Small manufacturers of connectors, valves and instruments still place many parts by hand. An automation firm wants a table-top, four-axis SCARA robot arm for them. It will build about 24 a year, each to order for one customer's cell, so its own fitters must be able to set it up and service it with ordinary workshop tools.

The arm bolts to an existing cell plate in a dry indoor cell and works over fixtures close to its own foot. No line may hang between base and forearm, because loose lines catch on fixtures. Tools need eight signal wires (24 V) and two air lines (6 bar) at the forearm. A separate control cabinet supplies 200 V three-phase, 24 V and 5 V.

When power goes, the tool must not sink. After a protective stop, someone must be able to free it by hand. The arm must know its position at switch-on without a search move. As ISO 10218-1 asks, the mechanical limits of both swing joints must stop the loaded arm at full speed.

| Need | Target or limit |
|---|---|
| Payload | 2 kg |
| Reach | 425 mm, and inward to 160 mm or less |
| Arc of the stretched arm | at least 230° |
| Speed of each swing joint | 600°/s |
| Vertical stroke | 155 mm between end stops, 1,100 mm/s |
| Lowest point of the tool seat | at most 100 mm above the plate |
| Downward push | 120 N continuous, 300 N short |
| Tool rotation | 2,000°/s; 2.5 Nm continuous, 4 Nm short |
| Repeatability | ±0.05 mm |
| Mass; height with the tool raised | at most 16 kg; 700 mm |
| Cell plate | four M8 threads on a 143 mm square; two 6 mm pins on its midline, 154 mm apart |
| Tool seat | shaft end Ø20 h7 with a flat, at least 40 mm free |

---

**1. What the arm must carry**

A 300 N push at full reach tilts the shoulder with 300 × 0.425 = 128 Nm and the elbow with 300 × 0.22 = 66 Nm. The payload alone has an inertia of 2 × 0.425² = 0.36 kg·m². I estimate 1.0 kg·m² for the whole stretched arm, so at 600°/s (10.5 rad/s) it brings ½ × 1.0 × 10.5² = 55 J to the shoulder's stop.

**2. Two nearly equal links, one above the other**

I split the reach into 205 + 220 mm. With the elbow folded to 137°, the tool stands √(205² + 220² − 2·205·220·cos 43°) = 156 mm from the shoulder. A short inner link of 150 mm with a 275 mm forearm would stop at 194 mm for the same fold and miss the 160 mm target. The forearm passes 1 mm above the inner link. The shoulder swings ±125°, with its middle opposite the connector box.

**3. Joints without play, motors on their axes**

A planetary reducer with 3 arcminutes of play would let the tool wander 0.37 mm at full reach. Both joints therefore get 50:1 strain-wave gears with built-in cross-roller bearings. A motor at 5,000 rpm then gives exactly 600°/s.

- **Shoulder:** size 20 gear, 200 W motor. 0.64 × 50 = 32 Nm before losses; I rate it at 22 Nm and limit the peak to 56 Nm.
- **Elbow:** size 17 gear, 100 W motor, rated at 11 Nm with a 34 Nm peak. When the shoulder spins at full speed, the bent forearm pulls outward. With an estimated Σm·r of 1.07 kg·m, that is 10.5² × 0.205 × 1.07 = 24 Nm. A size 14 gear, with an 18 Nm peak, is too small for that.

The shoulder motor hangs inside the pedestal. The elbow motor stands in the forearm's tail; below the inner link, its 80 mm would hang over the fixtures. One turned adapter centres both elbow motor and gear.

**4. One shaft that lifts and turns**

A screw beside a separate splined shaft would need a yoke above the arm. A single hollow Ø20 shaft with screw and spline tracks needs only two rotating nuts. Its length adds up: 155 stroke + 126 over the nuts and link + two 20 mm collars + 49 for the tool = 370 mm.

- **Lift:** 20 mm lead, belt 32:48. 0.32 Nm × 1.5 × 2π / 0.02 m = 151 N, or 120 N at 80% efficiency. Without the belt's reduction it would be 100 N before losses.
- **Roll:** 2.5 Nm from 0.32 Nm needs at least 7.8:1. In one stage from 18 teeth that is a 134 mm pulley, wider than the 117 mm link. Two stages, 18:60 and 18:72, give 13.3:1. At 4 Nm the second belt pulls 4 / 0.0344 = 116 N.

Two things follow from this shaft. The lift motor must turn along with every roll, or the shaft climbs. Both motors need brakes, because a shaft that is free to turn would screw itself down through a locked screw nut.

A push at the tool presses the screw nut's ring up against the deck, so its screws don't carry it.

**5. Lines that pass two turning joints**

The gears' centres are taken by the motor shafts, and outside hoses are ruled out. Flat cables therefore stand on edge round each gear and roll there like clock springs. At the shoulder they have 15.8 mm between the Ø72.4 drum and the Ø104 wall, which gives a bend radius of about 7.4 mm, eight times their 0.9 mm thickness. One carries power and the other signals, each with a Ø2 air tube along its edge. Each joint has its own pair, plugged together in the hollow beam, so one pair can be replaced alone.

**6. Stops for a runaway**

Lugs crush pads of cast polyurethane against keyed steel blocks.

- **Shoulder:** the pad should take 85 J at 11 kN over 20°. One of 16° would take 68 J, 3 J too few when the motor keeps pushing and adds 16 J to the arm's 55 J. The link's 27 × 9 mm lug, counted without the beam above it, then sees 11,000 × 10.5 / (9 × 27² / 6) = 106 MPa. The 3.5 mm housing wall behind it must be proved by test.
- **Elbow:** 20.6 J at 8 kN over 9°, against an estimated 12 J and 5 J from a pushing motor. One of 7° would take 16 J and have nothing in reserve. At the end of the 9° the lower collar passes the connector box by 8 mm, and its screw head by a little less.
- **Lift:** two slit collars with sunk rubber buffers. A circlip backs the upper one, which catches a falling shaft.

**7. Making two dozen a year**

- **Pedestal:** sand cast in A356 round one core, with 6 mm column walls; foot, top and connector box are milled.
- **Links, nut plate, slotted plates:** milled from 6061. Deep pockets have 4.5 mm corners for the cutter, and both links are worked from below and above only.
- **Cap, adapters, hub, elbow lid, bearing boss, large pulleys:** turned from 6061, then milled or drilled.
- **Stop blocks, collars, countershaft:** C45 steel. The countershaft's seats are ground.
- **Panel and covers:** laser-cut 5052 sheet, flat, so no bending tools.
- **Cable cup and clamp:** PA12, sintered from powder because their curved cradles would be hard to mill.
- **Pads, buffers, slip washer, loop cover:** cut from sheet or film.
- **Bought:** motors, gears, screw-spline set, small pulleys, belts, bearings, seals, connectors.

**8. Assembly and service**

1. Build the shoulder drive on its cap, with its flat cables laid in the open cup before the gear goes on. Set it on the pedestal and bolt it from inside.
2. Fit the shoulder stop, the inner link and the elbow gear.
3. Clamp the elbow's cables to the adapter on the bench, lower it onto the gear, lay the loops in full view, then close the loop cover and fit the elbow stop.
4. Build the forearm on the bench. The lift belt and the first roll belt go round their small flanged pulleys first and slide with them onto the plain large ones; the second roll belt goes up together with both its pulleys.
5. Run the shaft through its stroke so that it draws both nuts into line, then tighten the nut plate.
6. Tension the belts with a spring gauge on the slotted plates, which move 1.5 mm either way. Later this needs only the belt cover off.
7. Bolt the forearm to the elbow adapter, plug the lines together in the beam, and close the covers and panel.
8. Set the zeros against a 6 mm pin, a gauge block and a square.

**9. Check against the brief**

- **Payload 2 kg:** drives sized for it; to be tested in the whole arm.
- **Reach:** met, 425 mm out and 156 mm in.
- **Arc:** met, 250°.
- **Swing speeds:** 600°/s at 5,000 rpm, with no margin; the motors' supplier must confirm that speed.
- **Stroke:** met, 155 mm between stops; the controller uses 150. Speed 1,111 mm/s at the same 5,000 rpm while the tool doesn't turn; a full-speed roll can take it down to 1,000 mm/s.
- **Lowest tool seat:** met, 87 mm at the stop.
- **Push:** the drive gives 120 N only at the assumed 80% efficiency, which must be measured; if it falls short, the lift needs a stronger motor. 300 N takes about 0.8 Nm of the motor's 0.95 Nm peak. The gear bearings' tilting moments must still be confirmed with their supplier: to be tested.
- **Tool rotation:** speed met on calculation, 2,250°/s available; 4 Nm needs 0.30 Nm at the motor before losses, but the second belt's maker must confirm that it bears 116 N. The screw's reaction to a 300 N push can take 1 Nm of that, so the two peaks aren't available together. Whether the buyer needs them so, or full lift speed during a roll, is still to be asked.
- **Repeatability:** to be tested.
- **Mass:** 13.5 kg estimated; to be weighed.
- **Height:** met, 612 mm.
- **Cell plate and tool seat:** places and sizes match, and 49 mm of shaft is free below the collar. The foot's two pin holes are drawn at 6 mm without play and must be reamed over size; h7 must go into the shaft's order.
- **Lines:** met, all inside. The Ø2 tubes limit air flow, which must be worked out for each tool, and the cables' flexing life is to be tested.
- **Position at switch-on:** met, with battery-backed absolute encoders.
- **Holding and release:** met; brakes hold lift and roll. Shaft and load, under 3 kg, ask the lift's for 3 × 9.81 × 0.02 / (2π × 1.5) = 0.06 Nm, and such brakes hold about 0.3 Nm. A button frees them after a stop, but only while the cabinet's 24 V is live, and the tool must then be held.
- **Setting up and service:** met with ordinary tools, a spring gauge, a gauge block and a pin spanner. New flat cables at the shoulder are a long job, because the arm must leave its plate, and the inner link, the motor and the gear must come off first.
- **Runaway stops:** met on calculation for each joint alone, and to be tested; the pad figures are estimates. A motor that keeps pushing adds 56 × 0.35 = 20 J at the shoulder and 34 × 0.16 = 5 J at the elbow. Squeezed equally hard, a pad takes energy in proportion to its length: 68 × 20/16 = 85 J at the shoulder, against 55 + 20 = 75 J, and 16 × 9/7 = 20.6 J at the elbow, against 12 + 5 = 17 J. No arm is delivered before both joints of one test arm have been run into their stops at full speed, with 2 kg and the motor pushing.

These weak spots stay open. A shoulder crash can whip the elbow gear past its rated speed, so both gears and the pad are inspected after one; that speed, and the forearm's blow on the elbow's stop, must be worked out before release. The lower collar holds by its clamp alone and needs a circlip like the upper one's. A tool that hangs below the shaft can reach the plugs behind the base, so it needs a programmed keep-out zone.

design.py (build123d, millimetres) builds the pieces and their assembly, and ends with product, the parts list, where each made piece names the folder of its shop programs. Its other words: bodies: what moves as one, the first standing still; joins: how the copies of a body hold; joints: a tree, each at 0 in the pose drawn; stops: copies that meet at the end of a range; couples: gears, screws, belts and cables; cables: drawn only; order: each copy with the way it comes from, and how far; show: about six seconds of the product at work; stands: false if it is held, hung or bolted down; mounted: what a wall, door or bench holds; yearly: how many are made in a year; spec: the ratings, loads, sizes and flows of such a product; drives: what moves each axis; tools: tool points with their payload; unit: two parts of one bought reducer or screw. Part 1 of 4:

FILE: design.py
"""Four-axis SCARA robot: 205 + 220 reach, 155 lift, 2 kg payload."""

import math
from collections import namedtuple

from build123d import *


# ---------------------------------------------------------------- screws and fits
PITCH = {3: 0.5, 4: 0.7, 5: 0.8, 6: 1.0}
CLEAR = {3: 3.4, 4: 4.5, 5: 5.5, 6: 6.6, 8: 9.0}
COUNTERBORE = {3: 6.0, 4: 8.0, 5: 10.0, 8: 14.0}
COUNTERSINK = 6.8  # ISO 10642 M3
PILOT_PLAY, WIDE_PILOT_PLAY = 0.03, 0.1  # come off each made spigot; the second from 80 across
LEAD = 0.5  # lead-in chamfer
SMALL_LEAD = 0.3
CORNER = 4.5  # upright inside corners of deep pockets
DOWEL, PRESS = 4, 0.02  # a hole that grips a pin or a shaft is reamed this much under size
SLIP = 0.05  # the holes that go over a pair of dowels are reamed this much over size
DOWEL_PRESS, DOWEL_SLIP = DOWEL - PRESS, DOWEL + SLIP
MASTER_PIN, MASTER_DEPTH = 6, 6  # holes for the loose pin that a link is laid against to set its zero
SHEET = 1.5
COVER_SINK = 3.2  # cover and button heads lie flush
COVER_GAP = 0.5  # round covers and plates, for the cut's scatter and the paint


def ring(pcd, count, start=0.0, at=(0, 0)):
    """Evenly spaced places on a bolt circle."""
    turns = [math.radians(start + 360 * k / count) for k in range(count)]
    return [(at[0] + pcd / 2 * math.cos(t), at[1] + pcd / 2 * math.sin(t)) for t in turns]


def square(dx, dy, at=(0, 0)):
    """The corners of a rectangular hole pattern."""
    return [(at[0] + i * dx / 2, at[1] + j * dy / 2) for i, j in ((1, 1), (-1, 1), (-1, -1), (1, -1))]


def both_sides(*spots):
    return [(x, side * y) for side in (1, -1) for x, y in spots]


def polar(r, angle, at=(0, 0)):
    return ring(2 * r, 1, angle, at)[0]


AXIS = [(0, 0)]
ON = (Align.CENTER, Align.CENTER, Align.MIN)

# ---------------------------------------------------------------- axes
L1, L2 = 205, 220
FRONT = 270  # the middle of the shoulder's range lies opposite the connector box
SHOULDER_POSE, ELBOW_POSE = -83, 37
SHOULDER_RANGE, ELBOW_RANGE, ROLL_RANGE = 125, 137, 360
OVERRUN = 1  # to the pads of the hard stops
INNER_Z, OUTER_Z = 315, 372

# ---------------------------------------------------------------- bought drives
Gear = namedtuple("Gear", "spline outer length cup spline_pcd outer_pcd screws cam hub under over")
GEAR_20 = Gear(spline=70, outer=90, length=28.5, cup=52, spline_pcd=62, outer_pcd=84, screws=12, cam=8, hub=24, under=12.5, over=5.5)
GEAR_17 = Gear(spline=60, outer=80, length=26.5, cup=43, spline_pcd=54, outer_pcd=74, screws=12, cam=7.5, hub=18, under=16, over=-2.5)
GEAR_RATIO = 50
GEAR_THREAD = 8
CAM_PLAY, SPANNER_PIN = 0.02, 3  # a wave generator slips on its shaft, and a pin spanner holds it while the end screw is tightened
FACE_CORD, FACE_GROOVE = 1.0, (1.4, 0.8)
GEAR_20_RINGS, GEAR_17_RINGS = (54.5, 76), (46, 66)  # O-ring bores at the input and output faces

Motor = namedtuple("Motor", "side flange length pilot pilot_h pcd shaft reach flat tip outlet")
MOTOR_200 = Motor(side=60, flange=8, length=95, pilot=50, pilot_h=3, pcd=70, shaft=14, reach=30, flat=18, tip=5, outlet=55)
MOTOR_100 = Motor(side=40, flange=8, length=80, pilot=30, pilot_h=2.5, pcd=46, shaft=8, reach=25, flat=14, tip=3, outlet=19)
MOTOR_BRAKED = MOTOR_100._replace(flange=13, length=86, outlet=2.2)
MOTOR_CAN, MOTOR_RIDGE, MOTOR_DUCT, MOTOR_DUCT_R, MOTOR_EDGE, MOTOR_CORNER = 36.5, 18.5, 13.5, 9.5, 2.5, 4
MOTOR_GRIP = 6  # of the flange under its four screws
MOTOR_HOLES = ring(MOTOR_100.pcd, 4, 45)
MOTOR_PLUGS = (-MOTOR_200.outlet, -82)  # power and encoder outlets of the shoulder motor
MOTOR_PLUG_OUT = 38
SHAFT_FLAT = 0.5
SEAL_14, SEAL_8 = (14, 24, 6), (8, 16, 5)  # lip seals: shaft, outside, width
BEARING_BORE, BEARING_D, BEARING_W = 8, 22, 7  # 608, sealed, with C3 play for their m5 seats

# ---------------------------------------------------------------- harness
# Two flat cables stand on edge round each gear and roll there like clock springs, in bends of eight times their thickness.
RIBBON_T, RIBBON_W = 0.9, 13.5
TUBE_D, TUBE_EDGE, TUBE_BEND = 2, 7.9, 6.3  # an air tube runs in a pod along each ribbon's upper edge
# No ribbon is folded: its cores and its tube are laid on a board with each quarter turn in them, and laminated so. A turn lies flat on its drum or wall.
Turn = namedtuple("Turn", "spread bend tube")  # of the ribbon's middle line: how far aside it runs upright, and its radius
TUBE_INSIDE = Turn(spread=7.5, bend=TUBE_BEND + TUBE_EDGE, tube=1)  # where a ribbon runs upward from its loop
TUBE_OUTSIDE = Turn(spread=TUBE_EDGE + 1.5, bend=10, tube=-1)  # where it runs downward
CRADLE_W, CRADLE_H, CRADLE_PLAY = 24, 14, 0.5  # the gusset under a pair of upward turns
TRUNK_D, LEAD_D, TRUNK_BEND = 5, 3.5, 16.5  # in the pedestal each ribbon is slit and sleeved to a round trunk
SHOULDER_WRAP, ELBOW_WRAP = 125, 150  # degrees that lie on the drum in the middle of the range
RIBBON_WAY = (37, 12)  # lets the largest plug through
NOTCH_ANGLE, NOTCH_BITE, NOTCH_OVER = 31, 0.1, 0.5  # the shoulder adapter's notch takes both turns, and leaves no step or burr on the drum
COUPLING, MOTOR_COUPLING = (26, 11, 25), (24, 10, 10.5)  # mated: length, width, height
UNION_D, UNION_L, UNION_OUT, UNION_DROP = 6, 18, 4, 17  # an air line's joint, beside its ribbon's coupling and below the beam's ceiling
UNION_CLIP_W, UNION_CLIP_T, UNION_CLIP_LIP = 8, 1.2, 1.5
PORT_D, PORT_BACK, PORT_UP, PORT_PLAY = 8, 11, 8, 0.4  # user socket and air unions

# ---------------------------------------------------------------- pedestal
FOOT, FOOT_H, FOOT_R, FOOT_FILLET = 170, 17, 12, 4
FOOT_HOLES, FOOT_SINK = square(143, 143), 3
FOOT_DOWELS, FOOT_DOWEL, FOOT_DOWEL_DEPTH = [(-77, 0), (77, 0)], 6, 9
COLUMN_D, COLUMN_TOP = 150, 279
BOX_W, BOX_BACK, BOX_R = 104, 80, 3
COLUMN_WALL, BOX_WALL, ROOM_R = 6, 10, 5
ROOM_TOP, ROOM_MOUTH = 264, 82  # the shoulder motor's flange passes the mouth
PEDESTAL_EARTH = [polar(52, 150)]
CAP_PILOT, CAP_PILOT_H = 120, 3
CAP_BOLTS, CAP_THREAD = ring(102, 6), 17  # driven through the open foot
CEILING_D, CEILING = 118, 266  # faced for their heads and the earth lug
CAP_DOWEL_AT, CAP_DOWEL, CAP_DOWEL_IN = [(0, 51)], 6, 6
PANEL_W, PANEL_H, PANEL_T, PANEL_R, PANEL_Z = 88, 178, 3, 6, 113
WINDOW_W, WINDOW_H, WINDOW_R = 62, 164, 8
PANEL_SCREWS = square(75, 164) + [(-37.5, 0), (37.5, 0)]
POWER_AT, SIGNAL_AT, USER_AT, AIR_AT = (16, -60), (-17, -64), (-17, -42), [(-8, -30), (-25, -30)]  # their plugs lie under the quill's reach
BUTTON_AT, EARTH_AT, BATTERY_AT = (18, -24), (4, -11), (0, 15)
POWER_HOLE, POWER_FLANGE, POWER_SCREWS, POWER_BACK = 22, (28, 40), 30, 13  # size 3A bulkhead housing
SOCKET_HOLE, SOCKET_FLANGE, SOCKET_FLANGE_T, SOCKET_SCREWS, SOCKET_BACK = 20, 28, 3, 22, 16  # M23 flange socket
BUTTON_HOLE, BUTTON_PLAY, BUTTON_BACK, STANDOFF_D, STANDOFF_H = 12, 0.2, 19, 4.2, 10
EARTH_LUG, EARTH_THREAD = (4.3, 9, 0.8), 6.3
P_CLIP_W, P_CLIP_T, P_CLIP_AXIS, P_CLIP_TURN = 8, 2, (-7, 7), -11
BATTERY, BATTERY_LUGS, BATTERY_LUG_T = (54, 17, 17), 24, 3
BOARD_T = 1.6
BATTERY_BOARD, BATTERY_BOARD_AT, BATTERY_BOARD_HOLES = (58, 48), (0, 56), square(49, 39)
BATTERY_PLUGS = {"panel": (1, -17), "arm": (0, 17), "shoulder": (-15, 5), "cell": (-19, -6)}

# ---------------------------------------------------------------- cap and shoulder drive
CAP_D, CAP_H, CAP_EDGE = 155, 35, 1
CHAMBER_D = 107  # the shoulder housing's bore, in which the ribbons roll
CAP_FLOOR, CAP_SEAT, CAP_LEDGE = 33.5, 20, 10  # heights over the cap's joint face
CAP_RECESS, CAP_WINDOW, CAP_WINDOW_R, CAP_SLOT_R, KEY_WAY_D = 109, 62, 6, 41.5, 6.5  # the last lets the spline's screws by
INSERT_SLIT = 3  # from the insert's middle toward the axis
ADAPTER_D, ADAPTER_H, ADAPTER_SINK = 86, 24.5, 6
GEAR_RIM, RIM_WALL = 3, 1.2  # each adapter's pilot round its circular spline
SHOULDER_DRUM, ELBOW_DRUM = (gear.spline + 2 * RIM_WALL for gear in (GEAR_20, GEAR_17))
ADAPTER_BOLTS = both_sides(polar(38, 15), polar(38, 165)) + [polar(38, 75), polar(38, 105)]
ADAPTER_MOTOR_HOLES = ring(MOTOR_200.pcd, 4, 45)
ADAPTER_THREAD = {4: 9.5, 5: 11.5}
SEAL_LIP = 4  # the hole behind a seal is this much wider than the shaft
CUP_D, CUP_WALL, CUP_FLOOR, CUP_BORE = 106.4, 1.2, 1, 91  # the ribbons' cup, which turns with the inner link
CUP_SCREWS, CUP_BOSS, CUP_BOSS_H, CUP_PILOT = ring(99, 3, 60), 7, 12, 2.4
CUP_GATE, CUP_SILL, KEEPER_R, KEEPER_ANGLE = 42, 17, 48.4, 28

# ---------------------------------------------------------------- hard stops
# A lug crushes a pad of cast polyurethane rubber against a keyed steel block; after its stroke, in degrees, lug and block stand parallel.
# Shoulder: 95 Shore A, 85 J at 11 kN, for the 55 J of the stretched arm with 2 kg at full speed and 20 J from a motor that keeps pushing.
# Elbow: 65 Shore D, 20.6 J at 8 kN, for the forearm's 12 J and the motor's 5 J; its stroke ends before the quill's collar reaches the connector box.
Stop = namedtuple("Stop", "inner outer height lug crushed stroke knob angle")
SHOULDER_STOP = Stop(inner=59, outer=76, height=9, lug=27, crushed=17.5, stroke=20, knob=67.5, angle=180 - SHOULDER_RANGE - OVERRUN)
ELBOW_STOP = Stop(inner=36, outer=46.5, height=10, lug=18, crushed=9, stroke=9, knob=44, angle=180 - ELBOW_RANGE - OVERRUN)
KNOB_D, KNOB_IN = 4, 1.2  # each pad's knob sits in a socket whose middle lies this far behind the block's face
STOP_SINK, STOP_THREAD, STOP_KEY_PLAY = 5.2, 10.5, 0.1
STOP_FOOT_R, STOP_FOOT_ANGLE, STOP_FOOT_W, STOP_FOOT_H = 65, 17, 14, 8  # the shoulder's block stands on a foot that lies flush in a pocket of the cap
STOP_SCREWS = both_sides(polar(STOP_FOOT_R, STOP_FOOT_ANGLE))
STOP_KEY_W, STOP_KEY_END, STOP_KEY_SCREW = 21, 66, [(58, 0)]  # the elbow's block lies in a pocket of the beam
SHOULDER_ZERO, ZERO_PIN_AT = 115, (66, (SHOULDER_STOP.lug + MASTER_PIN) / 2)  # at this angle the lug's flank touches the mastering pin

# ---------------------------------------------------------------- inner link
SHOULDER_D, INNER_H, ELBOW_D, BEAM_BOTTOM, BEAM_TOP = 114, 56, 98, 9, 52
RIB_W, SECTOR_ANGLE = 30, 53
RIB_FILLET = 4.5
LUG_W, LUG_END, LUG_R = SHOULDER_STOP.lug, 77, 5
RECESS_FLOOR = 43
GEAR_FACE, CHAMBER_TOP = 37, 35
HUB_D, HUB_EDGE = 42, 2
HUB_FLANGE, HUB_FLANGE_T, HUB_PLUG, HUB_PLUG_H, HUB_HOLLOW, HUB_ROOF = 62, 3, 34, 5.5, 26, 3
HUB_SCREWS, HUB_THREAD = ring(52, 4, 45), 3.8  # blind, over the gear's grease
PLUG_CORD, PLUG_GROOVE = 1.5, (2.2, 1.2)  # radial O-rings: groove width and depth
BEAM_WALL, BEAM_CEILING, BEAM_LEDGE, BEAM_BOSS_R = 8.5, 47, 6, 4
BEAM_COVER_SCREWS, COVER_THREAD = both_sides((66, 48.3), (108, 46.6), (150, 45)), 7.5
ELBOW_BORE, LOOP_BORE, ELBOW_FLOOR, ELBOW_GEAR_SEAT, ELBOW_BOSS, ELBOW_BOSS_TOP = 94, 92, 6, 3.1, 40, 12
LOOP_FLOOR, LOOP_TOP, SLIP_T, LOOP_COVER_T, LOOP_COVER_BORE = 24.5, 41, 0.5, 1, 72  # the ribbons' room in the elbow
LID_D, LID_T, LID_PLUG, LID_PLUG_H = 44, 2.5, 24, 6
LID_SCREWS, LID_JACKS, LID_THREAD = ring(33, 4), ring(33, 2, 45), 6.5  # two of its screws push the lid out by the jacking threads
SLOT_CUTTER = 50  # ribbons' windows through both housings
SHOULDER_WINDOW, SHOULDER_WINDOW_Y, SHOULDER_WINDOW_H = (46, 90.5), 10, 14
ELBOW_WINDOWS = both_sides(polar(39.5, 147, (L1, 0)))
TONGUE_WALL = 3.5  # round the stop's pocket
COUPLER_X, COUPLER_Y, COUPLER_WEB, COUPLER_SCREWS, BEAM_EARTH = 117, 20, 3, both_sides((0, 7)), [(94, 0)]

# ---------------------------------------------------------------- outer link
OUTER_H, NOSE, TAIL_R, TAIL_AT, WAIST_AT = 47, 42, 50, -70, -20
NOSE_ARCS = ((80, 18), (32, 66), (125, 85))  # radius, and the way the flank faces at its end
TAIL_WALL, TAIL_FRONT, HOOD_BOSS_R = 3, 34, 4.5
HOOD_SCREWS, HOOD_THREAD = both_sides((-32.5, 44.5)) + [(TAIL_AT - 44.5, 0)], 6  # for a user's hose bracket or hood
TAIL_FLOOR, TAIL_LEDGE, TAIL_LEDGE_W, TAIL_ZERO = 9, 30, 2, [(-90, 0)]
TAIL_LID_SCREWS, TAIL_PORTS = both_sides((-8, 43), (TAIL_AT, 43)), {"user": (-50, 0), 1: (-60, 28), -1: (-60, -28)}  # the ports stand free behind the motor
ELBOW_BOLT_R, ELBOW_BOLT_THREAD = 26.5, 11.5  # between the circular spline's screws
ELBOW_BOLTS, ELBOW_DOWELS = [polar(ELBOW_BOLT_R, a) for a in (75, 105, 165, 255, 285, 345)], ring(2 * ELBOW_BOLT_R, 2, 15)
ELBOW_DOWEL, ELBOW_DOWEL_L, ELBOW_DOWEL_IN = 5, 14, 8
FLANGE_D, FLANGE_T = 84, 4.5  # the boss under the outer link, which closes the elbow's housing
FLANGE_SPIGOT, FLANGE_SPIGOT_H, FLANGE_SEAT, FLANGE_SINK = 62, 3, 24.5, 3.5  # the elbow adapter's top and its gear seat, from the link's underside
BAY_END, BAY_W, LEAD_NOTCH_L, LEAD_NOTCH_W = 44, 42, 54, 5  # the ribbons' way through the tail's floor, and the elbow motor's leads'
ELBOW_LUG_END, ELBOW_LUG_R, ELBOW_LUG_GAP = 46, 3.2, 0.5
GRIP_T, GRIP_H, GRIP_PINCH, GRIP_ANGLE = 1.5, 9, 0.2, 25  # a rubber strip in the clamp presses both ribbons on the elbow's drum
CLAMP_SKIN, CLAMP_WAY, CLAMP_SILL, CLAMP_BEND, CLAMP_ANGLES = 1.2, 33, 16, 5, (45, 54)  # its skirt covers the turns, and its strap takes the screws
CLAMP_SCREW_Z, CLAMP_SINK, CLAMP_THREAD = 21.5, 0.2, 6
SIDE_WALL, RIM, BULKHEAD, DECK_UNDER, NOSE_UNDER, NOSE_ROOM = 5, 2.5, 40, 39, 34, 74
LIFT_MOTOR_X = L2 - 56.5  # belt 234-3GT
COUNTER_X = L2 - 106.3  # belt 354-3GT
ROLL_MOTOR_X = COUNTER_X - 51.5  # belt 228-3GT
TENSION, WINDOW_GAP = 1.5, 0.3  # travel of each slotted plate to either side
PLATE_L, PLATE_W, PLATE_T, PLATE_R, PLATE_SLOTS, PLATE_THREAD = 40, 76, 5, 4, (24, 66), 5.5
PULL_HOLES, PULL_HOLE = both_sides((0, PLATE_SLOTS[1] / 2)), 4  # for the hooks of a spring gauge
NOSE_FROM = LIFT_MOTOR_X + PLATE_L / 2 + TENSION + 0.5
CHANNEL_Y, CHANNEL_W, CHANNEL_TOP, CHANNEL_BEND = 42, 9, 43, 10.5  # for the motor leads
PASSAGE_D, PASSAGE_Z, PASSAGE_AT, PASSAGE_RUN, PASSAGE_ANGLE = 36, (15, 28), (26.5, 32), 20, 25  # for their plugs, through the bulkhead
BELT_COVER_BOSSES, COVER_BOSS_R = both_sides((88, 52), (138.5, 52)), 4.5
NUT_PLATE_T, NUT_PLATE_FROM, NUT_PLATE_SINK, NUT_PLATE_THREAD = 10, 184, 4.5, 8
NUT_PLATE_SCREWS, NUT_PLATE_DOWELS = both_sides((193, 44.5), (230, 40)), both_sides((212, 43.5))
NUT_DOWEL_L, NUT_DOWEL_IN = 16, 8
BOSS_D, BOSS_UP, BOSS_EDGE = 38, 19, 4.5
BOSS_SCREWS, BOSS_THREAD, BOSS_RELIEF, BOSS_BEARING_SINK = ring(30, 4, 45), 6, 18, 2
TAIL_EARTH = [(-53, 30)]
BLOCK_AT, BLOCK_PITCH, BLOCK_SCREWS, BLOCK_FOOT = (-74, 6), 11, both_sides((0, 20.5)), 3
SPLITTER_X, SPLITTER_L, SPLITTER_FRONT_W, SPLITTER_BACK_W, SPACER_H = -85, 20, 72, 54, 12
SPLITTER_HOLES = both_sides((-14.5, 24))
SPLITTER_PLUGS = {"trunk": 7, "roll": -12.2, "lift": -27.4, "elbow": 26.2}

# ---------------------------------------------------------------- lift and roll
QUILL_D, QUILL_L, QUILL_TIP = 20, 370, 216
QUILL_BORE, QUILL_LEAD, TOOL_FLAT = 14, 20, (1, 8, 30)  # flat: depth, from, to
NUT_D, SCREW_NUT_OUT, SPLINE_NUT_OUT = 35, 18, 61
RING_D, RING_BODY, RING_H, RING_BORE, RING_SEAT, RING_GRIP = 64, 48, 8, 42, 5, 4
RING_SCREWS, RING_THREAD = ring(56, 6, 30), 5.1
SPLINE_ROWS, SCREW_ROWS, SCREW_RING_SUNK = (4,), (-2.5, 4.5), 6  # the fast screw nut runs on two rows of balls, and their ring reaches into the deck
NUT_HEAD, NUT_GAP, NUT_SCREWS, NUT_THREAD = 12, 0.6, ring(28, 6), 7
COLLAR_D, COLLAR_H, LOWER_COLLAR = 38, 20, 49
BUFFER_D, BUFFER_BORE, BUFFER_T, BUFFER_ROOM = 32, 22, 5, 36  # a 90 Shore A washer lies sunk in each collar, and takes a fall of 4 J in 2 mm
COLLAR_SLIT, COLLAR_SCREW_R, COLLAR_SEAT, COLLAR_SINK, COLLAR_TURN = 2, 14, 5, 8, 235
COLLAR_RECESS, COLLAR_RECESS_H, CIRCLIP_GROOVE, CIRCLIP_T, CIRCLIP_D = 31, 3.5, 19, 1.2, 24.2  # DIN 471 20 x 1.2, behind the upper collar
BELT_PITCH, BELT_W, BELT_BACK, PITCH_LINE = 3, 6, 1.2, 0.38  # 3GT
TOOTH_DEPTH, TOOTH_ROOT, TOOTH_FLANK, TOOTH_OFFSET, TOOTH_TIP = 1.14, 0.85, 1.52, 0.61, 0.25  # the 3GT groove and its radii
LIFT_TEETH, FIRST_TEETH, SECOND_TEETH = (32, 48), (18, 60), (18, 72)
PULLEY_W, PULLEY_PILOT, PULLEY_SINK, PULLEY_BORE = 7, 3, 1.8, 22
PINION_FLANGE, PINION_HUB, PINION_HUB_D = 1, 7, 16
UPPER_BELT, LOWER_BELT = 23, 14  # undersides of the two rows of teeth
WHEEL_HUB_D, WHEEL_NOSE_D, WHEEL_PLAY = 16, 12, 0.3  # the play lets the clip in at any tolerance
COUNTER_FOOT, COUNTER_TOP, COUNTER_COLLAR, COUNTER_PLAY, COUNTER_SEAT = 4, 63, 11, 0.02, 8.008  # the seats of the bearings and the large pulley are m5
KEY, KEY_L, KEY_Z, KEY_SEAT = 2, 12, 24, 1.2  # DIN 6885 A
CLIP_GROOVE, CLIP_T = 6, 0.7  # DIN 6799

# ---------------------------------------------------------------- sizes that follow
CAP_TOP = COLUMN_TOP + CAP_H
LOWER_BEARING = DECK_UNDER - BOSS_BEARING_SINK
UPPER_BEARING = COUNTER_TOP - BEARING_W
BOSS_H = OUTER_H + BOSS_UP - DECK_UNDER
WHEEL_FOOT = WHEEL_PLAY - PINION_FLANGE
CUP_Z = CAP_TOP - CUP_FLOOR - INNER_Z
ELBOW_LOOP_Z = LOOP_FLOOR + SLIP_T + INNER_Z - OUTER_Z
UNION_Y = COUPLER_Y + COUPLING[1] / 2 + UNION_OUT
PINION_Z = LOWER_BELT - PINION_FLANGE - PINION_HUB
PLATE_SCREWS = [p for x in (ROLL_MOTOR_X, COUNTER_X, LIFT_MOTOR_X) for p in square(*PLATE_SLOTS, (x, 0))]
LIFT_UP = OUTER_Z - SPLINE_NUT_OUT - (QUILL_TIP + LOWER_COLLAR + COLLAR_H)
LIFT_DOWN = QUILL_TIP + QUILL_L - COLLAR_H - (OUTER_Z + OUTER_H + SCREW_NUT_OUT)


def spline_holes(gear):
    return ring(gear.spline_pcd, gear.screws)


def outer_holes(gear, at=(0, 0)):
    return ring(gear.outer_pcd, gear.screws, 180 / gear.screws, at)


def moved(spots, x, y=0):
    return [(x + a, y + b) for a, b in spots]


def turned(spots, angle):
    return [polar(x, angle, polar(y, angle + 90)) for x, y in spots]


def tip_radius(teeth):
    return teeth * BELT_PITCH / (2 * math.pi) - PITCH_LINE


# ================================================================ features
def drill(spots, d, z0, z1):
    """Plain holes between two heights."""
    with Locations(*[(x, y, min(z0, z1)) for x, y in spots]):
        Cylinder(d / 2, abs(z1 - z0), align=ON, mode=Mode.SUBTRACT)


def tap(spots, size, face, depth):
    """Blind threads, upward from the face or (depth below 0) downward, with the tap drill's run-out."""
    drill(spots, size, face, face + depth)
    drill(spots, size - PITCH[size], face, face + depth + math.copysign(1.6 * PITCH[size], depth))


def lead_in(spots, d, face, size):
    """A 45 degree mouth on holes that run upward from the face or (size below 0) downward."""
    radii = (d / 2 + abs(size), d / 2)
    with Locations(*[(x, y, min(face, face + size)) for x, y in spots]):
        Cone(*(radii if size > 0 else radii[::-1]), abs(size), align=ON, mode=Mode.SUBTRACT)


def sunk(spots, face, other):
    """Countersunk M3 clearance holes from the face to the other side."""
    drill(spots, CLEAR[3], face, other)
    lead_in(spots, CLEAR[3], face, math.copysign((COUNTERSINK - CLEAR[3]) / 2, other - face))


def pad(sketch, z0, z1):
    extrude(Plane.XY.offset(z0) * sketch, amount=z1 - z0, dir=(0, 0, 1))


def pocket(sketch, z0, z1):
    extrude(Plane.XY.offset(z0) * sketch, amount=z1 - z0, dir=(0, 0, 1), mode=Mode.SUBTRACT)


def half_section(outline):
    """The section of a turned piece from its corners (diameter, z), some with a chamfer as a third figure."""
    with BuildSketch(Plane.XZ) as section:
        with BuildLine():
            Polyline(*[(c[0] / 2, c[1]) for c in outline], close=True)
        make_face()
        for d, z, size in (c for c in outline if len(c) == 3):
            chamfer(section.vertices().sort_by_distance((d / 2, z))[0], size)
    return section.sketch


def corners_of(sketch):
    """The vertices at which the outline of a sketch that is being built kinks."""
    def kinked(v):
        a, b = (e.tangent_at(0 if (e @ 0 - v.center()).length < 1e-4 else 1) for e in sketch.edges() if min((e @ t - v.center()).length for t in (0, 1)) < 1e-4)
        return abs(a.dot(b)) < 0.95
    return [v for v in sketch.vertices() if kinked(v)]


def hull(r0, r1, span):
    """Two circles on the x axis and the tangents between them."""
    lean = math.degrees(math.acos((r0 - r1) / span))
    a, b = polar(r0, lean), polar(r1, lean, (span, 0))
    with BuildSketch() as shape:
        with BuildLine():
            Line(a, b)
            ThreePointArc(b, (span + r1, 0), (b[0], -b[1]))
            Line((b[0], -b[1]), (a[0], -a[1]))
            ThreePointArc((a[0], -a[1]), (-r0, 0), a)
        make_face()
    return shape.sketch


def arc_slot(r, middle, half_angle, width, at=(0, 0)):
    with BuildSketch() as shape:
        with BuildLine(mode=Mode.PRIVATE):
            line = CenterArc(at, r, middle - half_angle, 2 * half_angle)
        SlotArc(line, width)
    return shape.sketch


def rounded(length, width, r, at=(0, 0)):
    with BuildSketch() as shape:
        with Locations(at):
            RectangleRounded(length, width, r)
    return shape.sketch


def slot(length, width, at=(0, 0), turn=0):
    with BuildSketch() as shape:
        with Locations(at):
            SlotOverall(length, width, rotation=turn)
    return shape.sketch


def ring_sector(bore, d, half_angle):
    with BuildSketch() as shape:
        Circle(d / 2)
        Circle(bore / 2, mode=Mode.SUBTRACT)
        Polygon((0, 0), polar(d, -half_angle), (d, 0), polar(d, half_angle), align=None, mode=Mode.INTERSECT)
    return shape.sketch


def in_ring(profile, bore, d):
    """What an upright profile, seen along x, takes in of a ring on the +x side."""
    with BuildPart() as part:
        extrude(Plane.YZ * profile, amount=d / 2, dir=(1, 0, 0))
        Cylinder(d / 2, 2 * d, mode=Mode.INTERSECT)
        Cylinder(bore / 2, 2 * d, mode=Mode.SUBTRACT)
    return part.part


def beyond(x):
    """All that lies at x and further out, for trimming a sketch."""
    with BuildSketch() as shape:
        with Locations((x, 0)):
            Rectangle(600, 300, align=(Align.MIN, Align.CENTER))
    return shape.sketch


# ================================================================ pedestal
PANEL = Location(Plane((0, BOX_BACK - PANEL_T, PANEL_Z), x_dir=(-1, 0, 0), z_dir=(0, 1, 0)))


def column_plan(d, width, back, r):
    with BuildSketch() as plan:
        Circle(d / 2)
        Rectangle(width, back, align=(Align.CENTER, Align.MIN))
        fillet(plan.vertices().filter_by(lambda v: 1 < v.Y < back - 1), ROOM_R + FOOT_FILLET)
        fillet(plan.vertices().group_by(Axis.Y)[-1], r)
    return plan.sketch


def column_outside():
    return column_plan(COLUMN_D, BOX_W, BOX_BACK, BOX_R)


def pedestal_room(floor=0):
    with BuildPart() as room:
        pad(column_plan(COLUMN_D - 2 * COLUMN_WALL, BOX_W - 2 * COLUMN_WALL, BOX_BACK - BOX_WALL, ROOM_R), floor, ROOM_TOP)
        fillet(room.edges().group_by(Axis.Z)[-1], ROOM_R - 1)
    return room.part


def panel_recess():
    return rounded(PANEL_W + 2 * COVER_GAP, PANEL_H + 2 * COVER_GAP, PANEL_R + COVER_GAP)


def make_pedestal():
    with BuildPart() as part:
        pad(rounded(FOOT, FOOT, FOOT_R), 0, FOOT_H)
        pad(column_outside(), FOOT_H, COLUMN_TOP)
        fillet(part.faces().filter_by(Plane.XY).sort_by(Axis.Z)[1].inner_wires()[0].edges(), FOOT_FILLET)
        add(pedestal_room(), mode=Mode.SUBTRACT)
        drill(AXIS, ROOM_MOUTH, ROOM_TOP, COLUMN_TOP)
        drill(AXIS, CAP_PILOT, COLUMN_TOP - CAP_PILOT_H, COLUMN_TOP)
        lead_in(AXIS, CAP_PILOT, COLUMN_TOP, -LEAD)
        drill(AXIS, CEILING_D, ROOM_TOP, CEILING)
        drill(CAP_BOLTS, CLEAR[6], ROOM_TOP, COLUMN_TOP)
        drill(PEDESTAL_EARTH, 4, ROOM_TOP, COLUMN_TOP)
        drill(CAP_DOWEL_AT, CAP_DOWEL - PRESS, COLUMN_TOP - CAP_PILOT_H - CAP_DOWEL_IN, COLUMN_TOP)
        drill(FOOT_HOLES, CLEAR[8], 0, FOOT_H)
        drill(FOOT_HOLES, COUNTERBORE[8], FOOT_H - FOOT_SINK, FOOT_H)
        drill(FOOT_DOWELS, FOOT_DOWEL, 0, FOOT_DOWEL_DEPTH)
        extrude(PANEL * panel_recess(), amount=PANEL_T, mode=Mode.SUBTRACT)
        extrude(PANEL * rounded(WINDOW_W, WINDOW_H, WINDOW_R), amount=-BOX_WALL, mode=Mode.SUBTRACT)
        with Locations(PANEL):
            drill(PANEL_SCREWS, 4, PANEL_T - BOX_WALL, 0)
    return part.part


PANEL_SOCKET_SCREWS = moved(both_sides((0, POWER_SCREWS / 2)), *POWER_AT) + square(SOCKET_SCREWS, SOCKET_SCREWS, SIGNAL_AT)
BATTERY_SCREWS = [(x + BATTERY_AT[0], y + BATTERY_AT[1]) for x, y in both_sides((0, BATTERY_LUGS / 2))]
PANEL_STANDOFFS = [(x + BATTERY_BOARD_AT[0], y + BATTERY_BOARD_AT[1]) for x, y in BATTERY_BOARD_HOLES]


def panel_blank():
    with BuildSketch() as blank:
        RectangleRounded(PANEL_W, PANEL_H, PANEL_R)
        for spots, d in ((PANEL_SCREWS, CLEAR[4]), ([SIGNAL_AT], SOCKET_HOLE + 2 * COVER_GAP), ([USER_AT, *AIR_AT], PORT_D + PORT_PLAY)):
            with Locations(*spots):
                Circle(d / 2, mode=Mode.SUBTRACT)
        with Locations(POWER_AT):
            RectangleRounded(POWER_HOLE, POWER_HOLE, 1, mode=Mode.SUBTRACT)
    return blank.sketch


def make_connector_panel():
    with BuildPart() as part:
        pad(panel_blank(), 0, PANEL_T)
        drill(PANEL_SOCKET_SCREWS + BATTERY_SCREWS, 3, 0, PANEL_T)
        drill(PANEL_STANDOFFS, STANDOFF_D, 0, PANEL_T)
        drill([EARTH_AT], 4, 0, PANEL_T)
        drill([BUTTON_AT], BUTTON_HOLE + BUTTON_PLAY, 0, PANEL_T)
    return part.part


def make_battery_board():
    with BuildPart() as part:
        pad(rounded(*BATTERY_BOARD, 2), 0, BOARD_T)
        drill(BATTERY_BOARD_HOLES, 3.2, 0, BOARD_T)
    return part.part


# ================================================================ shoulder
def cap_section():
    spigot = CAP_PILOT - WIDE_PILOT_PLAY
    return half_section([(ADAPTER_D, -CAP_PILOT_H), (spigot, -CAP_PILOT_H, LEAD), (spigot, 0), (CAP_D, 0, SMALL_LEAD), (CAP_D, CAP_H, CAP_EDGE),
                         (CAP_RECESS, CAP_H, LEAD), (CAP_RECESS, CAP_FLOOR), (ADAPTER_D, CAP_FLOOR, LEAD), (ADAPTER_D, CAP_SEAT),
                         (CAP_WINDOW - 2, CAP_SEAT), (CAP_WINDOW - 2, CAP_LEDGE), (ADAPTER_D, CAP_LEDGE)])


def cap_slot():
    return rounded(*RIBBON_WAY, CORNER, polar(CAP_SLOT_R, FRONT))


def cap_stop_pocket():
    return arc_slot(STOP_FOOT_R, FRONT + 180, STOP_FOOT_ANGLE, STOP_FOOT_W)


CAP_STOP_SCREWS, CAP_ZERO = turned(STOP_SCREWS, FRONT + 180), turned([ZERO_PIN_AT], FRONT + SHOULDER_ZERO)
CAP_KEY_WAYS = ring(GEAR_20.spline_pcd, 4)


def make_pedestal_cap():
    with BuildPart() as part:
        revolve(cap_section(), Axis.Z)
        pocket(rounded(CAP_WINDOW, CAP_WINDOW, CAP_WINDOW_R), CAP_LEDGE, CAP_SEAT)
        drill(CAP_KEY_WAYS, KEY_WAY_D, CAP_LEDGE, CAP_SEAT)
        pocket(cap_slot(), -CAP_PILOT_H, CAP_FLOOR)
        tap(CAP_BOLTS, 6, -CAP_PILOT_H, CAP_THREAD)
        drill(CAP_DOWEL_AT, CAP_DOWEL, -CAP_PILOT_H, CAP_DOWEL_IN + 1 - CAP_PILOT_H)
        drill(ADAPTER_BOLTS, CLEAR[5], CAP_LEDGE, CAP_SEAT)
        pocket(cap_stop_pocket(), CAP_H - STOP_FOOT_H, CAP_H)
        tap(CAP_STOP_SCREWS, 5, CAP_H - STOP_FOOT_H, -STOP_THREAD)
        drill(CAP_ZERO, MASTER_PIN, CAP_H - MASTER_DEPTH, CAP_H)
    return part.part


def ribbon_notch():
    """The open notch in the adapter's flange, in which both ribbons rise and turn along its drum."""
    return arc_slot((SHOULDER_DRUM + RIBBON_WAY[1]) / 2 - NOTCH_BITE, FRONT, NOTCH_ANGLE, RIBBON_WAY[1])


ADAPTER_SEAL_Z, ADAPTER_FLANGE = MOTOR_200.pilot_h + LEAD, CAP_H - CAP_SEAT


def shoulder_adapter_section():
    d, top, (shaft, seal, width) = ADAPTER_D - WIDE_PILOT_PLAY, ADAPTER_H + GEAR_RIM, SEAL_14
    floor = ADAPTER_SEAL_Z + width + 1.5
    return half_section([(MOTOR_200.pilot, 0, LEAD), (d, 0, LEAD), (d, ADAPTER_FLANGE, LEAD), (SHOULDER_DRUM, ADAPTER_FLANGE), (SHOULDER_DRUM, top, SMALL_LEAD), (GEAR_20.spline, top, SMALL_LEAD),
                         (GEAR_20.spline, ADAPTER_H), (GEAR_20.cup - 2, ADAPTER_H), (GEAR_20.cup - 2, floor), (shaft + SEAL_LIP, floor), (shaft + SEAL_LIP, ADAPTER_SEAL_Z + width),
                         (seal, ADAPTER_SEAL_Z + width), (seal, ADAPTER_SEAL_Z, LEAD), (MOTOR_200.pilot, ADAPTER_SEAL_Z)])


def make_shoulder_adapter():
    with BuildPart() as part:
        revolve(shoulder_adapter_section(), Axis.Z)
        pocket(ribbon_notch(), 0, ADAPTER_FLANGE + NOTCH_OVER)
        drill(spline_holes(GEAR_20), CLEAR[3], 0, ADAPTER_H)
        drill(spline_holes(GEAR_20), COUNTERBORE[3], 0, ADAPTER_SINK)
        tap(ADAPTER_MOTOR_HOLES, 4, 0, ADAPTER_THREAD[4])
        tap(ADAPTER_BOLTS, 5, 0, ADAPTER_THREAD[5])
    return part.part


def cradle():
    """The gusset on which two ribbons turn upward side by side, from their lower edges up."""
    outer_edge = TUBE_INSIDE.bend + RIBBON_W / 2
    with BuildSketch() as profile:
        Rectangle(CRADLE_W, CRADLE_H, align=(Align.CENTER, Align.MIN))
        with Locations(*[(side * (TUBE_INSIDE.spread + TUBE_INSIDE.bend), outer_edge) for side in (1, -1)]):
            Circle(outer_edge + CRADLE_PLAY, mode=Mode.SUBTRACT)
    return profile.sketch


def make_loop_cup():
    """The ribbons are laid in it in full view. Their turns drop in behind the keeper and onto the cradle, and they leave through the gate."""
    top = CHAMBER_TOP - CUP_Z
    with BuildPart() as part:
        Cylinder(CUP_D / 2, top, align=ON)
        drill(AXIS, CUP_D - 2 * CUP_WALL, CUP_FLOOR, top)
        drill(AXIS, CUP_BORE, 0, CUP_FLOOR)
        pocket(rounded(CUP_D, CUP_GATE, 1, (CUP_D / 2, 0)), CUP_SILL, top)
        pad(arc_slot(KEEPER_R, 0, KEEPER_ANGLE, CUP_WALL), CUP_FLOOR, CUP_SILL)
        add(in_ring(Pos(0, CUP_FLOOR) * cradle(), 2 * KEEPER_R, CUP_D - CUP_WALL))
        with BuildSketch(Plane.XY.offset(top - CUP_BOSS_H)):
            with Locations(*[Pos(x, y) * Rot(0, 0, math.degrees(math.atan2(y, x))) for x, y in CUP_SCREWS]):
                RectangleRounded(CUP_BOSS, CUP_BOSS, 1)
        extrude(amount=CUP_BOSS_H)
        drill(CUP_SCREWS, CUP_PILOT, top - CUP_BOSS_H, top)
    return part.part


def behind_face(stop, side):
    """All that lies behind one face of a block that stands on the x axis."""
    return Rot(0, 0, side * (stop.angle - stop.stroke - 90)) * beyond(stop.lug / 2 + stop.crushed)


def sockets(stop):
    depth = stop.lug / 2 + stop.crushed + KNOB_IN
    return both_sides(polar(stop.knob, stop.angle - stop.stroke - math.degrees(math.asin(depth / stop.knob))))


def stop_plan(stop, key=None):
    """A wedge, alone or on its key."""
    with BuildSketch() as plan:
        if key:
            add(key)
        else:
            Circle(stop.outer)
        Circle(stop.inner, mode=Mode.SUBTRACT)
        for side in (1, -1):
            add(behind_face(stop, side), mode=Mode.INTERSECT)
        fillet(corners_of(plan), LEAD)
    return plan.sketch


def pad_plan(stop):
    """From the lug's flank as it arrives to the block's face."""
    with BuildSketch() as plan:
        Circle(stop.outer)
        Circle(stop.inner, mode=Mode.SUBTRACT)
        add(beyond(0), mode=Mode.INTERSECT)
        add(Rot(0, 0, stop.angle - 90) * beyond(stop.lug / 2), mode=Mode.INTERSECT)
        add(behind_face(stop, 1), mode=Mode.SUBTRACT)
        with Locations(sockets(stop)[0]):
            Circle(KNOB_D / 2)
    return plan.sketch


def stop_foot():
    return arc_slot(STOP_FOOT_R, 0, STOP_FOOT_ANGLE, STOP_FOOT_W - STOP_KEY_PLAY)


def make_shoulder_stop():
    with BuildPart() as part:
        pad(stop_foot(), -STOP_FOOT_H, 0)
        pad(stop_plan(SHOULDER_STOP), 0, SHOULDER_STOP.height)
        drill(STOP_SCREWS, CLEAR[5], -STOP_FOOT_H, 0)
        drill(STOP_SCREWS, COUNTERBORE[5], -STOP_SINK, 0)
        drill(sockets(SHOULDER_STOP), KNOB_D, -STOP_FOOT_H, SHOULDER_STOP.height)
    return part.part


def make_stop_pad():
    with BuildPart() as part:
        pad(pad_plan(SHOULDER_STOP), 0, SHOULDER_STOP.height)
    return part.part


# ================================================================ inner link
ELBOW_AT = [(L1, 0)]
ELBOW_STOP_SCREW = moved(turned(STOP_KEY_SCREW, 180), L1)


def beam_plan(inset=0):
    return hull(SHOULDER_D / 2 - inset, ELBOW_D / 2 - inset, L1)


def shoulder_with(width, end, fillet_r):
    """The shoulder housing with a tongue toward the elbow."""
    with BuildSketch() as plan:
        Circle(SHOULDER_D / 2)
        Rectangle(end, width, align=(Align.MIN, Align.CENTER))
        fillet(plan.vertices().filter_by(lambda v: 0 < v.X < end - 1 and abs(v.Y) > 1), fillet_r)
    return plan.sketch


def lug_plan():
    with BuildSketch() as plan:
        add(shoulder_with(LUG_W, LUG_END, LUG_R))
        fillet(plan.vertices().group_by(Axis.X)[-1], LUG_R)
    return plan.sketch


def rib_plan():
    with BuildSketch() as plan:
        add(shoulder_with(RIB_W, L1, RIB_FILLET))
        with Locations(*ELBOW_AT):
            Circle(ELBOW_BORE / 2, mode=Mode.SUBTRACT)
    return plan.sketch


def sector_plan():
    with BuildSketch() as plan:
        with Locations(*ELBOW_AT):
            Circle(ELBOW_D / 2)
            Circle(ELBOW_BORE / 2, mode=Mode.SUBTRACT)
            Polygon((0, 0), polar(ELBOW_D, -SECTOR_ANGLE), polar(ELBOW_D, SECTOR_ANGLE), align=None, mode=Mode.INTERSECT)
    return plan.sketch


def stop_key(grow=0.0):
    """The key of the elbow's stop, from the axis outward."""
    return rounded(STOP_KEY_END + 2 * grow, STOP_KEY_W + 2 * grow, CORNER, (STOP_KEY_END / 2, 0))


def stop_pocket(grow=0.0):
    return Pos(L1, 0) * Rot(0, 0, 180) * stop_key(grow)


def beam_room(grow=0.0):
    """The pocket in the beam's underside; grown, the seat of its cover."""
    margin = BEAM_LEDGE + 1 - grow
    with BuildSketch() as plan:
        add(beam_plan(BEAM_WALL - grow))
        Circle(SHOULDER_D / 2 + margin, mode=Mode.SUBTRACT)
        RectangleRounded(2 * (LUG_END + margin), LUG_W + 2 * margin, LUG_R + margin, mode=Mode.SUBTRACT)
        with Locations(*ELBOW_AT):
            Circle(ELBOW_D / 2 + margin, mode=Mode.SUBTRACT)
        if not grow:
            with Locations(*BEAM_COVER_SCREWS):
                Circle(BEAM_BOSS_R, mode=Mode.SUBTRACT)
            add(stop_pocket(TONGUE_WALL), mode=Mode.SUBTRACT)
        fillet(corners_of(plan), CORNER + 0.3 * grow)
    return plan.sketch


def make_inner_link():
    with BuildPart() as part:
        pad(beam_plan(), BEAM_BOTTOM, BEAM_TOP)
        pad(lug_plan(), 0, BEAM_BOTTOM)
        with Locations(*ELBOW_AT):
            Cylinder(ELBOW_D / 2, BEAM_BOTTOM, align=ON)
        pad(rib_plan(), BEAM_TOP, INNER_H)
        pad(sector_plan(), BEAM_TOP, INNER_H)
        # shoulder housing
        drill(AXIS, CHAMBER_D, RECESS_FLOOR, INNER_H)
        drill(AXIS, CHAMBER_D, 0, CHAMBER_TOP)
        drill(AXIS, GEAR_20.outer, CHAMBER_TOP, GEAR_FACE)
        lead_in(AXIS, GEAR_20.outer, CHAMBER_TOP, LEAD)
        drill(AXIS, HUB_PLUG, GEAR_FACE, RECESS_FLOOR)
        lead_in(AXIS, HUB_PLUG, RECESS_FLOOR, -LEAD)
        drill(outer_holes(GEAR_20), CLEAR[3], GEAR_FACE, RECESS_FLOOR)
        tap(HUB_SCREWS, 3, RECESS_FLOOR, -HUB_THREAD)
        drill(CUP_SCREWS, CLEAR[3], CHAMBER_TOP, RECESS_FLOOR)
        # elbow housing
        drill(ELBOW_AT, ELBOW_BORE, LOOP_TOP, BEAM_TOP)
        drill(ELBOW_AT, LOOP_BORE, LOOP_FLOOR, LOOP_TOP)
        drill(ELBOW_AT, GEAR_17.outer, ELBOW_FLOOR, LOOP_FLOOR)
        lead_in(ELBOW_AT, GEAR_17.outer, LOOP_FLOOR, -LEAD)
        with Locations((L1, 0, ELBOW_FLOOR)):
            Cylinder(ELBOW_BOSS / 2, ELBOW_BOSS_TOP - ELBOW_FLOOR, align=ON)
        drill(ELBOW_AT, LID_PLUG, 0, ELBOW_BOSS_TOP)
        drill(ELBOW_AT, LID_D + 2 * COVER_GAP, 0, LID_T)
        lead_in(ELBOW_AT, LID_PLUG, LID_T, LEAD)
        drill(outer_holes(GEAR_17, ELBOW_AT[0]), CLEAR[3], 0, ELBOW_FLOOR)
        drill(outer_holes(GEAR_17, ELBOW_AT[0]), COUNTERBORE[3], 0, ELBOW_GEAR_SEAT)
        tap(moved(LID_SCREWS, L1), 3, LID_T, LID_THREAD)
        pocket(stop_pocket(), LOOP_TOP, INNER_H)
        tap(ELBOW_STOP_SCREW, 5, LOOP_TOP, -STOP_THREAD)
        # hollow beam and the ribbons' windows
        pocket(beam_room(), BEAM_BOTTOM, BEAM_CEILING)
        pocket(beam_room(BEAM_LEDGE), BEAM_BOTTOM, BEAM_BOTTOM + COVER_SINK)
        tap(BEAM_COVER_SCREWS, 3, BEAM_BOTTOM + COVER_SINK, COVER_THREAD)
        tap(moved(COUPLER_SCREWS, COUPLER_X), 3, BEAM_CEILING, BOSS_THREAD)
        tap(BEAM_EARTH, 4, BEAM_CEILING, EARTH_THREAD)
        for x in SHOULDER_WINDOW:
            pocket(slot(SLOT_CUTTER + 2 * SHOULDER_WINDOW_Y, SLOT_CUTTER, (x, 0), 90), CHAMBER_TOP - SHOULDER_WINDOW_H, CHAMBER_TOP)
        drill(ELBOW_WINDOWS, SLOT_CUTTER, LOOP_FLOOR + SLIP_T, LOOP_TOP)
    return part.part


def beam_cover_blank():
    with BuildSketch() as blank:
        add(beam_room(BEAM_LEDGE - COVER_GAP))
        with Locations(*BEAM_COVER_SCREWS):
            Circle(CLEAR[3] / 2, mode=Mode.SUBTRACT)
    return blank.sketch


def make_beam_cover():
    with BuildPart() as part:
        pad(beam_cover_blank(), 0, SHEET)
    return part.part


def elbow_stop_plan():
    return stop_plan(ELBOW_STOP, stop_key(-STOP_KEY_PLAY / 2))


def make_elbow_stop():
    """It reaches down into the gap of the loop cover, on which its pads lie."""
    with BuildPart() as part:
        pad(elbow_stop_plan(), -LOOP_COVER_T, ELBOW_STOP.height)
        drill(STOP_KEY_SCREW, CLEAR[5], -LOOP_COVER_T, ELBOW_STOP.height)
        drill(STOP_KEY_SCREW, COUNTERBORE[5], ELBOW_STOP.height - STOP_SINK, ELBOW_STOP.height)
        drill(sockets(ELBOW_STOP), KNOB_D, -LOOP_COVER_T, ELBOW_STOP.height)
    return part.part


def make_elbow_stop_pad():
    with BuildPart() as part:
        pad(pad_plan(ELBOW_STOP), 0, ELBOW_STOP.height)
    return part.part


def washer_blank(bore, d):
    with BuildSketch() as blank:
        Circle(d / 2)
        Circle(bore / 2, mode=Mode.SUBTRACT)
    return blank.sketch


def slip_washer_blank():
    return washer_blank(GEAR_17.spline + 2 * COVER_GAP, LOOP_BORE - COVER_GAP)


def make_slip_washer():
    with BuildPart() as part:
        pad(slip_washer_blank(), 0, SLIP_T)
    return part.part

def loop_cover_blank():
    """Its gap goes down over the adapter's lug, and is then turned to the stop's block."""
    with BuildSketch() as blank:
        add(washer_blank(LOOP_COVER_BORE, ELBOW_BORE - COVER_GAP))
        Rectangle(ELBOW_BORE, STOP_KEY_W + COVER_GAP, align=(Align.MAX, Align.CENTER), mode=Mode.SUBTRACT)
    return blank.sketch


def make_loop_cover():
    with BuildPart() as part:
        pad(loop_cover_blank(), 0, LOOP_COVER_T)
    return part.part


def plug_groove(d, z):
    """The corners of an O-ring groove whose lower wall is at z, going up a plug."""
    width, depth = PLUG_GROOVE
    return [(d - PILOT_PLAY, z), (d - 2 * depth, z), (d - 2 * depth, z + width), (d - PILOT_PLAY, z + width)]


HUB_H, HUB_GROOVE_Z, LID_GROOVE_Z = INNER_H - RECESS_FLOOR, -3.8, LID_T + 2


def hub_section():
    plug = HUB_PLUG - PILOT_PLAY
    return half_section([(0, HUB_H - HUB_ROOF), (HUB_HOLLOW, HUB_H - HUB_ROOF), (HUB_HOLLOW, -HUB_PLUG_H), (plug, -HUB_PLUG_H, LEAD), *plug_groove(HUB_PLUG, HUB_GROOVE_Z), (plug, 0),
                         (HUB_FLANGE, 0), (HUB_FLANGE, HUB_FLANGE_T, SMALL_LEAD), (HUB_D, HUB_FLANGE_T), (HUB_D, HUB_H), (0, HUB_H)])


def make_shoulder_hub():
    with BuildPart() as part:
        revolve(hub_section(), Axis.Z)
        fillet(part.edges().filter_by(GeomType.CIRCLE).group_by(Axis.Z)[-1], HUB_EDGE)
        sunk(HUB_SCREWS, HUB_FLANGE_T, 0)
    return part.part


def lid_section():
    plug, top = LID_PLUG - PILOT_PLAY, LID_T + LID_PLUG_H
    return half_section([(0, 0), (LID_D, 0, SMALL_LEAD), (LID_D, LID_T), (plug, LID_T), *plug_groove(LID_PLUG, LID_GROOVE_Z), (plug, top, LEAD), (0, top)])


def make_elbow_lid():
    with BuildPart() as part:
        revolve(lid_section(), Axis.Z)
        sunk(LID_SCREWS, 0, LID_T)
        drill(LID_JACKS, 3, 0, LID_T)
    return part.part


# ================================================================ outer link
SHAFT_AT, RING_ROOF = [(L2, 0)], DECK_UNDER + SCREW_RING_SUNK + NUT_GAP / 2
FLANGE_PILOT_Z = FLANGE_SPIGOT_H - MOTOR_100.pilot_h - LEAD
FLANGE_SEAL_Z = FLANGE_PILOT_Z - SEAL_8[2]
ELBOW_LUG_TOP = -FLANGE_T - ELBOW_LUG_GAP
ELBOW_LUG_FOOT = ELBOW_LUG_TOP - ELBOW_STOP.height + ELBOW_LUG_GAP
CLAMP_BORE = ELBOW_DRUM + 2 * (RIBBON_T + GRIP_T - GRIP_PINCH)
CLAMP_D, CLAMP_TOP = CLAMP_BORE + 2 * CLAMP_SKIN, ELBOW_LUG_TOP - ELBOW_LOOP_Z
CLAMP = Pos(0, 0, ELBOW_LOOP_Z) * Rot(0, 0, 180)
CLAMP_HEAD = CLAMP_D / 2 - CLAMP_SINK
CLAMP_SCREWS = [Rot(0, 0, side * CLAMP_ANGLES[0]) * Pos(ELBOW_DRUM / 2, 0, CLAMP_SCREW_Z) * Rot(0, 90, 0) for side in (1, -1)]


def elbow_adapter_section():
    """Motor and gear are both centred in this one drum. Its collar is milled away but for the stop lug, so the ribbons' room lies open round it."""
    spigot, (shaft, seal, _), roof, foot = FLANGE_SPIGOT - PILOT_PLAY, SEAL_8, FLANGE_SEAL_Z - 2, -FLANGE_SEAT - GEAR_RIM
    collar = 2 * ELBOW_LUG_END
    return half_section([(seal, FLANGE_PILOT_Z, SMALL_LEAD), (MOTOR_100.pilot, FLANGE_PILOT_Z), (MOTOR_100.pilot, FLANGE_SPIGOT_H, SMALL_LEAD), (spigot, FLANGE_SPIGOT_H, SMALL_LEAD),
                         (spigot, ELBOW_LUG_TOP), (collar, ELBOW_LUG_TOP, SMALL_LEAD), (collar, ELBOW_LUG_FOOT, LEAD), (ELBOW_DRUM, ELBOW_LUG_FOOT), (ELBOW_DRUM, foot, SMALL_LEAD),
                         (GEAR_17.spline, foot, SMALL_LEAD), (GEAR_17.spline, -FLANGE_SEAT), (GEAR_17.cup - 2, -FLANGE_SEAT), (GEAR_17.cup - 2, roof), (shaft + SEAL_LIP, roof),
                         (shaft + SEAL_LIP, FLANGE_SEAL_Z), (seal, FLANGE_SEAL_Z)])


def elbow_lug_plan():
    with BuildSketch() as plan:
        Circle(ELBOW_DRUM / 2)
        Rectangle(ELBOW_LUG_END + 1, ELBOW_STOP.lug, align=(Align.MIN, Align.CENTER))
        fillet(plan.vertices().filter_by(lambda v: 0 < v.X < ELBOW_LUG_END and abs(v.Y) > 1), ELBOW_LUG_R)
    return plan.sketch


def make_elbow_adapter():
    with BuildPart() as part:
        revolve(elbow_adapter_section(), Axis.Z)
        with BuildSketch(Plane.XY.offset(ELBOW_LUG_FOOT)):
            Circle(ELBOW_LUG_END + 2)
            add(elbow_lug_plan(), mode=Mode.SUBTRACT)
        extrude(amount=ELBOW_LUG_TOP - ELBOW_LUG_FOOT, mode=Mode.SUBTRACT)
        drill(spline_holes(GEAR_17), CLEAR[3], -FLANGE_SEAT, FLANGE_SPIGOT_H)
        drill(spline_holes(GEAR_17), COUNTERBORE[3], FLANGE_SPIGOT_H - FLANGE_SINK, FLANGE_SPIGOT_H)
        tap(MOTOR_HOLES, 3, FLANGE_SPIGOT_H, -BOSS_THREAD)
        tap(ELBOW_BOLTS, 4, FLANGE_SPIGOT_H, -ELBOW_BOLT_THREAD)
        drill(ELBOW_DOWELS, ELBOW_DOWEL - PRESS, FLANGE_SPIGOT_H - ELBOW_DOWEL_IN, FLANGE_SPIGOT_H)
        with Locations(*[CLAMP * screw for screw in CLAMP_SCREWS]):
            tap(AXIS, 3, 0, -CLAMP_THREAD)
    return part.part


def clamp_channel():
    """The way of both ribbons and their tubes under the clamp: down the drum, and out to either side."""
    with BuildSketch() as profile:
        Rectangle(CLAMP_WAY, CLAMP_TOP, align=(Align.CENTER, Align.MIN))
        Rectangle(CLAMP_D, CLAMP_SILL, align=(Align.CENTER, Align.MIN))
        fillet(profile.vertices().group_by(Axis.Y)[1].filter_by(lambda v: abs(v.X) < CLAMP_D / 2 - 1), CLAMP_BEND)
        add(cradle(), mode=Mode.SUBTRACT)
    return profile.sketch


def make_ribbon_clamp():
    """A shell on the elbow's drum. It holds the ribbons' turns between its corners and its cradle, and shields them from the stop and the loop cover."""
    head = CLAMP_HEAD - ELBOW_DRUM / 2
    with BuildPart() as part:
        pad(ring_sector(ELBOW_DRUM, CLAMP_D, CLAMP_ANGLES[0]), COVER_GAP, CLAMP_SILL)
        pad(ring_sector(ELBOW_DRUM, CLAMP_D, CLAMP_ANGLES[1]), CLAMP_SILL, CLAMP_TOP)
        add(in_ring(clamp_channel(), GEAR_17.spline, CLAMP_BORE), mode=Mode.SUBTRACT)
        with Locations(*CLAMP_SCREWS):
            sunk(AXIS, head, -1)
            drill(AXIS, COUNTERSINK, head, head + 1)
    return part.part


def make_ribbon_grip():
    with BuildPart() as part:
        pad(ring_sector(CLAMP_BORE - 2 * GRIP_T, CLAMP_BORE, GRIP_ANGLE), 0, GRIP_H)
    return part.part


def outer_plan(inset=0.0):
    """The outer link's outline: a blunt nose, swelling flanks, a straight waist and a round tail."""
    with BuildSketch() as plan:
        with BuildLine():
            at, facing = (L2 + NOSE - inset, 0), 0
            for r, to in NOSE_ARCS:
                centre = polar(inset - r, facing, at)
                arc = CenterArc(centre, r - inset, facing, to - facing)
                at, facing = polar(r - inset, to, centre), to
            TangentArc(at, (WAIST_AT, TAIL_R - inset), tangent=arc % 1)
            Line((WAIST_AT, TAIL_R - inset), (TAIL_AT, TAIL_R - inset))
            CenterArc((TAIL_AT, 0), TAIL_R - inset, 90, 90)
            mirror(about=Plane.XZ)
        make_face()
    return plan.sketch


def tail_pocket(inset=0.0, bosses=()):
    with BuildSketch() as plan:
        add(outer_plan(TAIL_WALL + inset))
        add(beyond(TAIL_FRONT - inset), mode=Mode.SUBTRACT)
        for spots, r in ((HOOD_SCREWS, HOOD_BOSS_R + inset), (bosses, BEAM_BOSS_R)):
            for at in spots:
                with Locations(at):
                    Circle(r, mode=Mode.SUBTRACT)
        fillet(corners_of(plan), CORNER)
    return plan.sketch


def tail_room():
    """The closed room for the electrics, under the lid's ledge."""
    return tail_pocket(TAIL_LEDGE_W, TAIL_LID_SCREWS)


def flange_plan():
    """The boss ends where the belt cover's seat begins."""
    with BuildSketch() as plan:
        Circle(FLANGE_D / 2)
        add(beyond(BULKHEAD - RIM), mode=Mode.SUBTRACT)
    return plan.sketch


def tail_bay():
    """Opens the adapter's pilot toward the tail, for the ribbons."""
    return rounded(BAY_END, BAY_W, CORNER, (-BAY_END / 2, 0))


def tail_slot():
    """The bay's way on through the floor, outside the adapter's seat; the plugs pass it."""
    with BuildSketch() as plan:
        add(tail_bay())
        Circle(FLANGE_SPIGOT / 2 - LEAD, mode=Mode.SUBTRACT)
        fillet(corners_of(plan), CORNER)
    return plan.sketch


def elbow_window():
    side = MOTOR_100.side + 2 * WINDOW_GAP
    return rounded(side, side, MOTOR_CORNER + WINDOW_GAP)
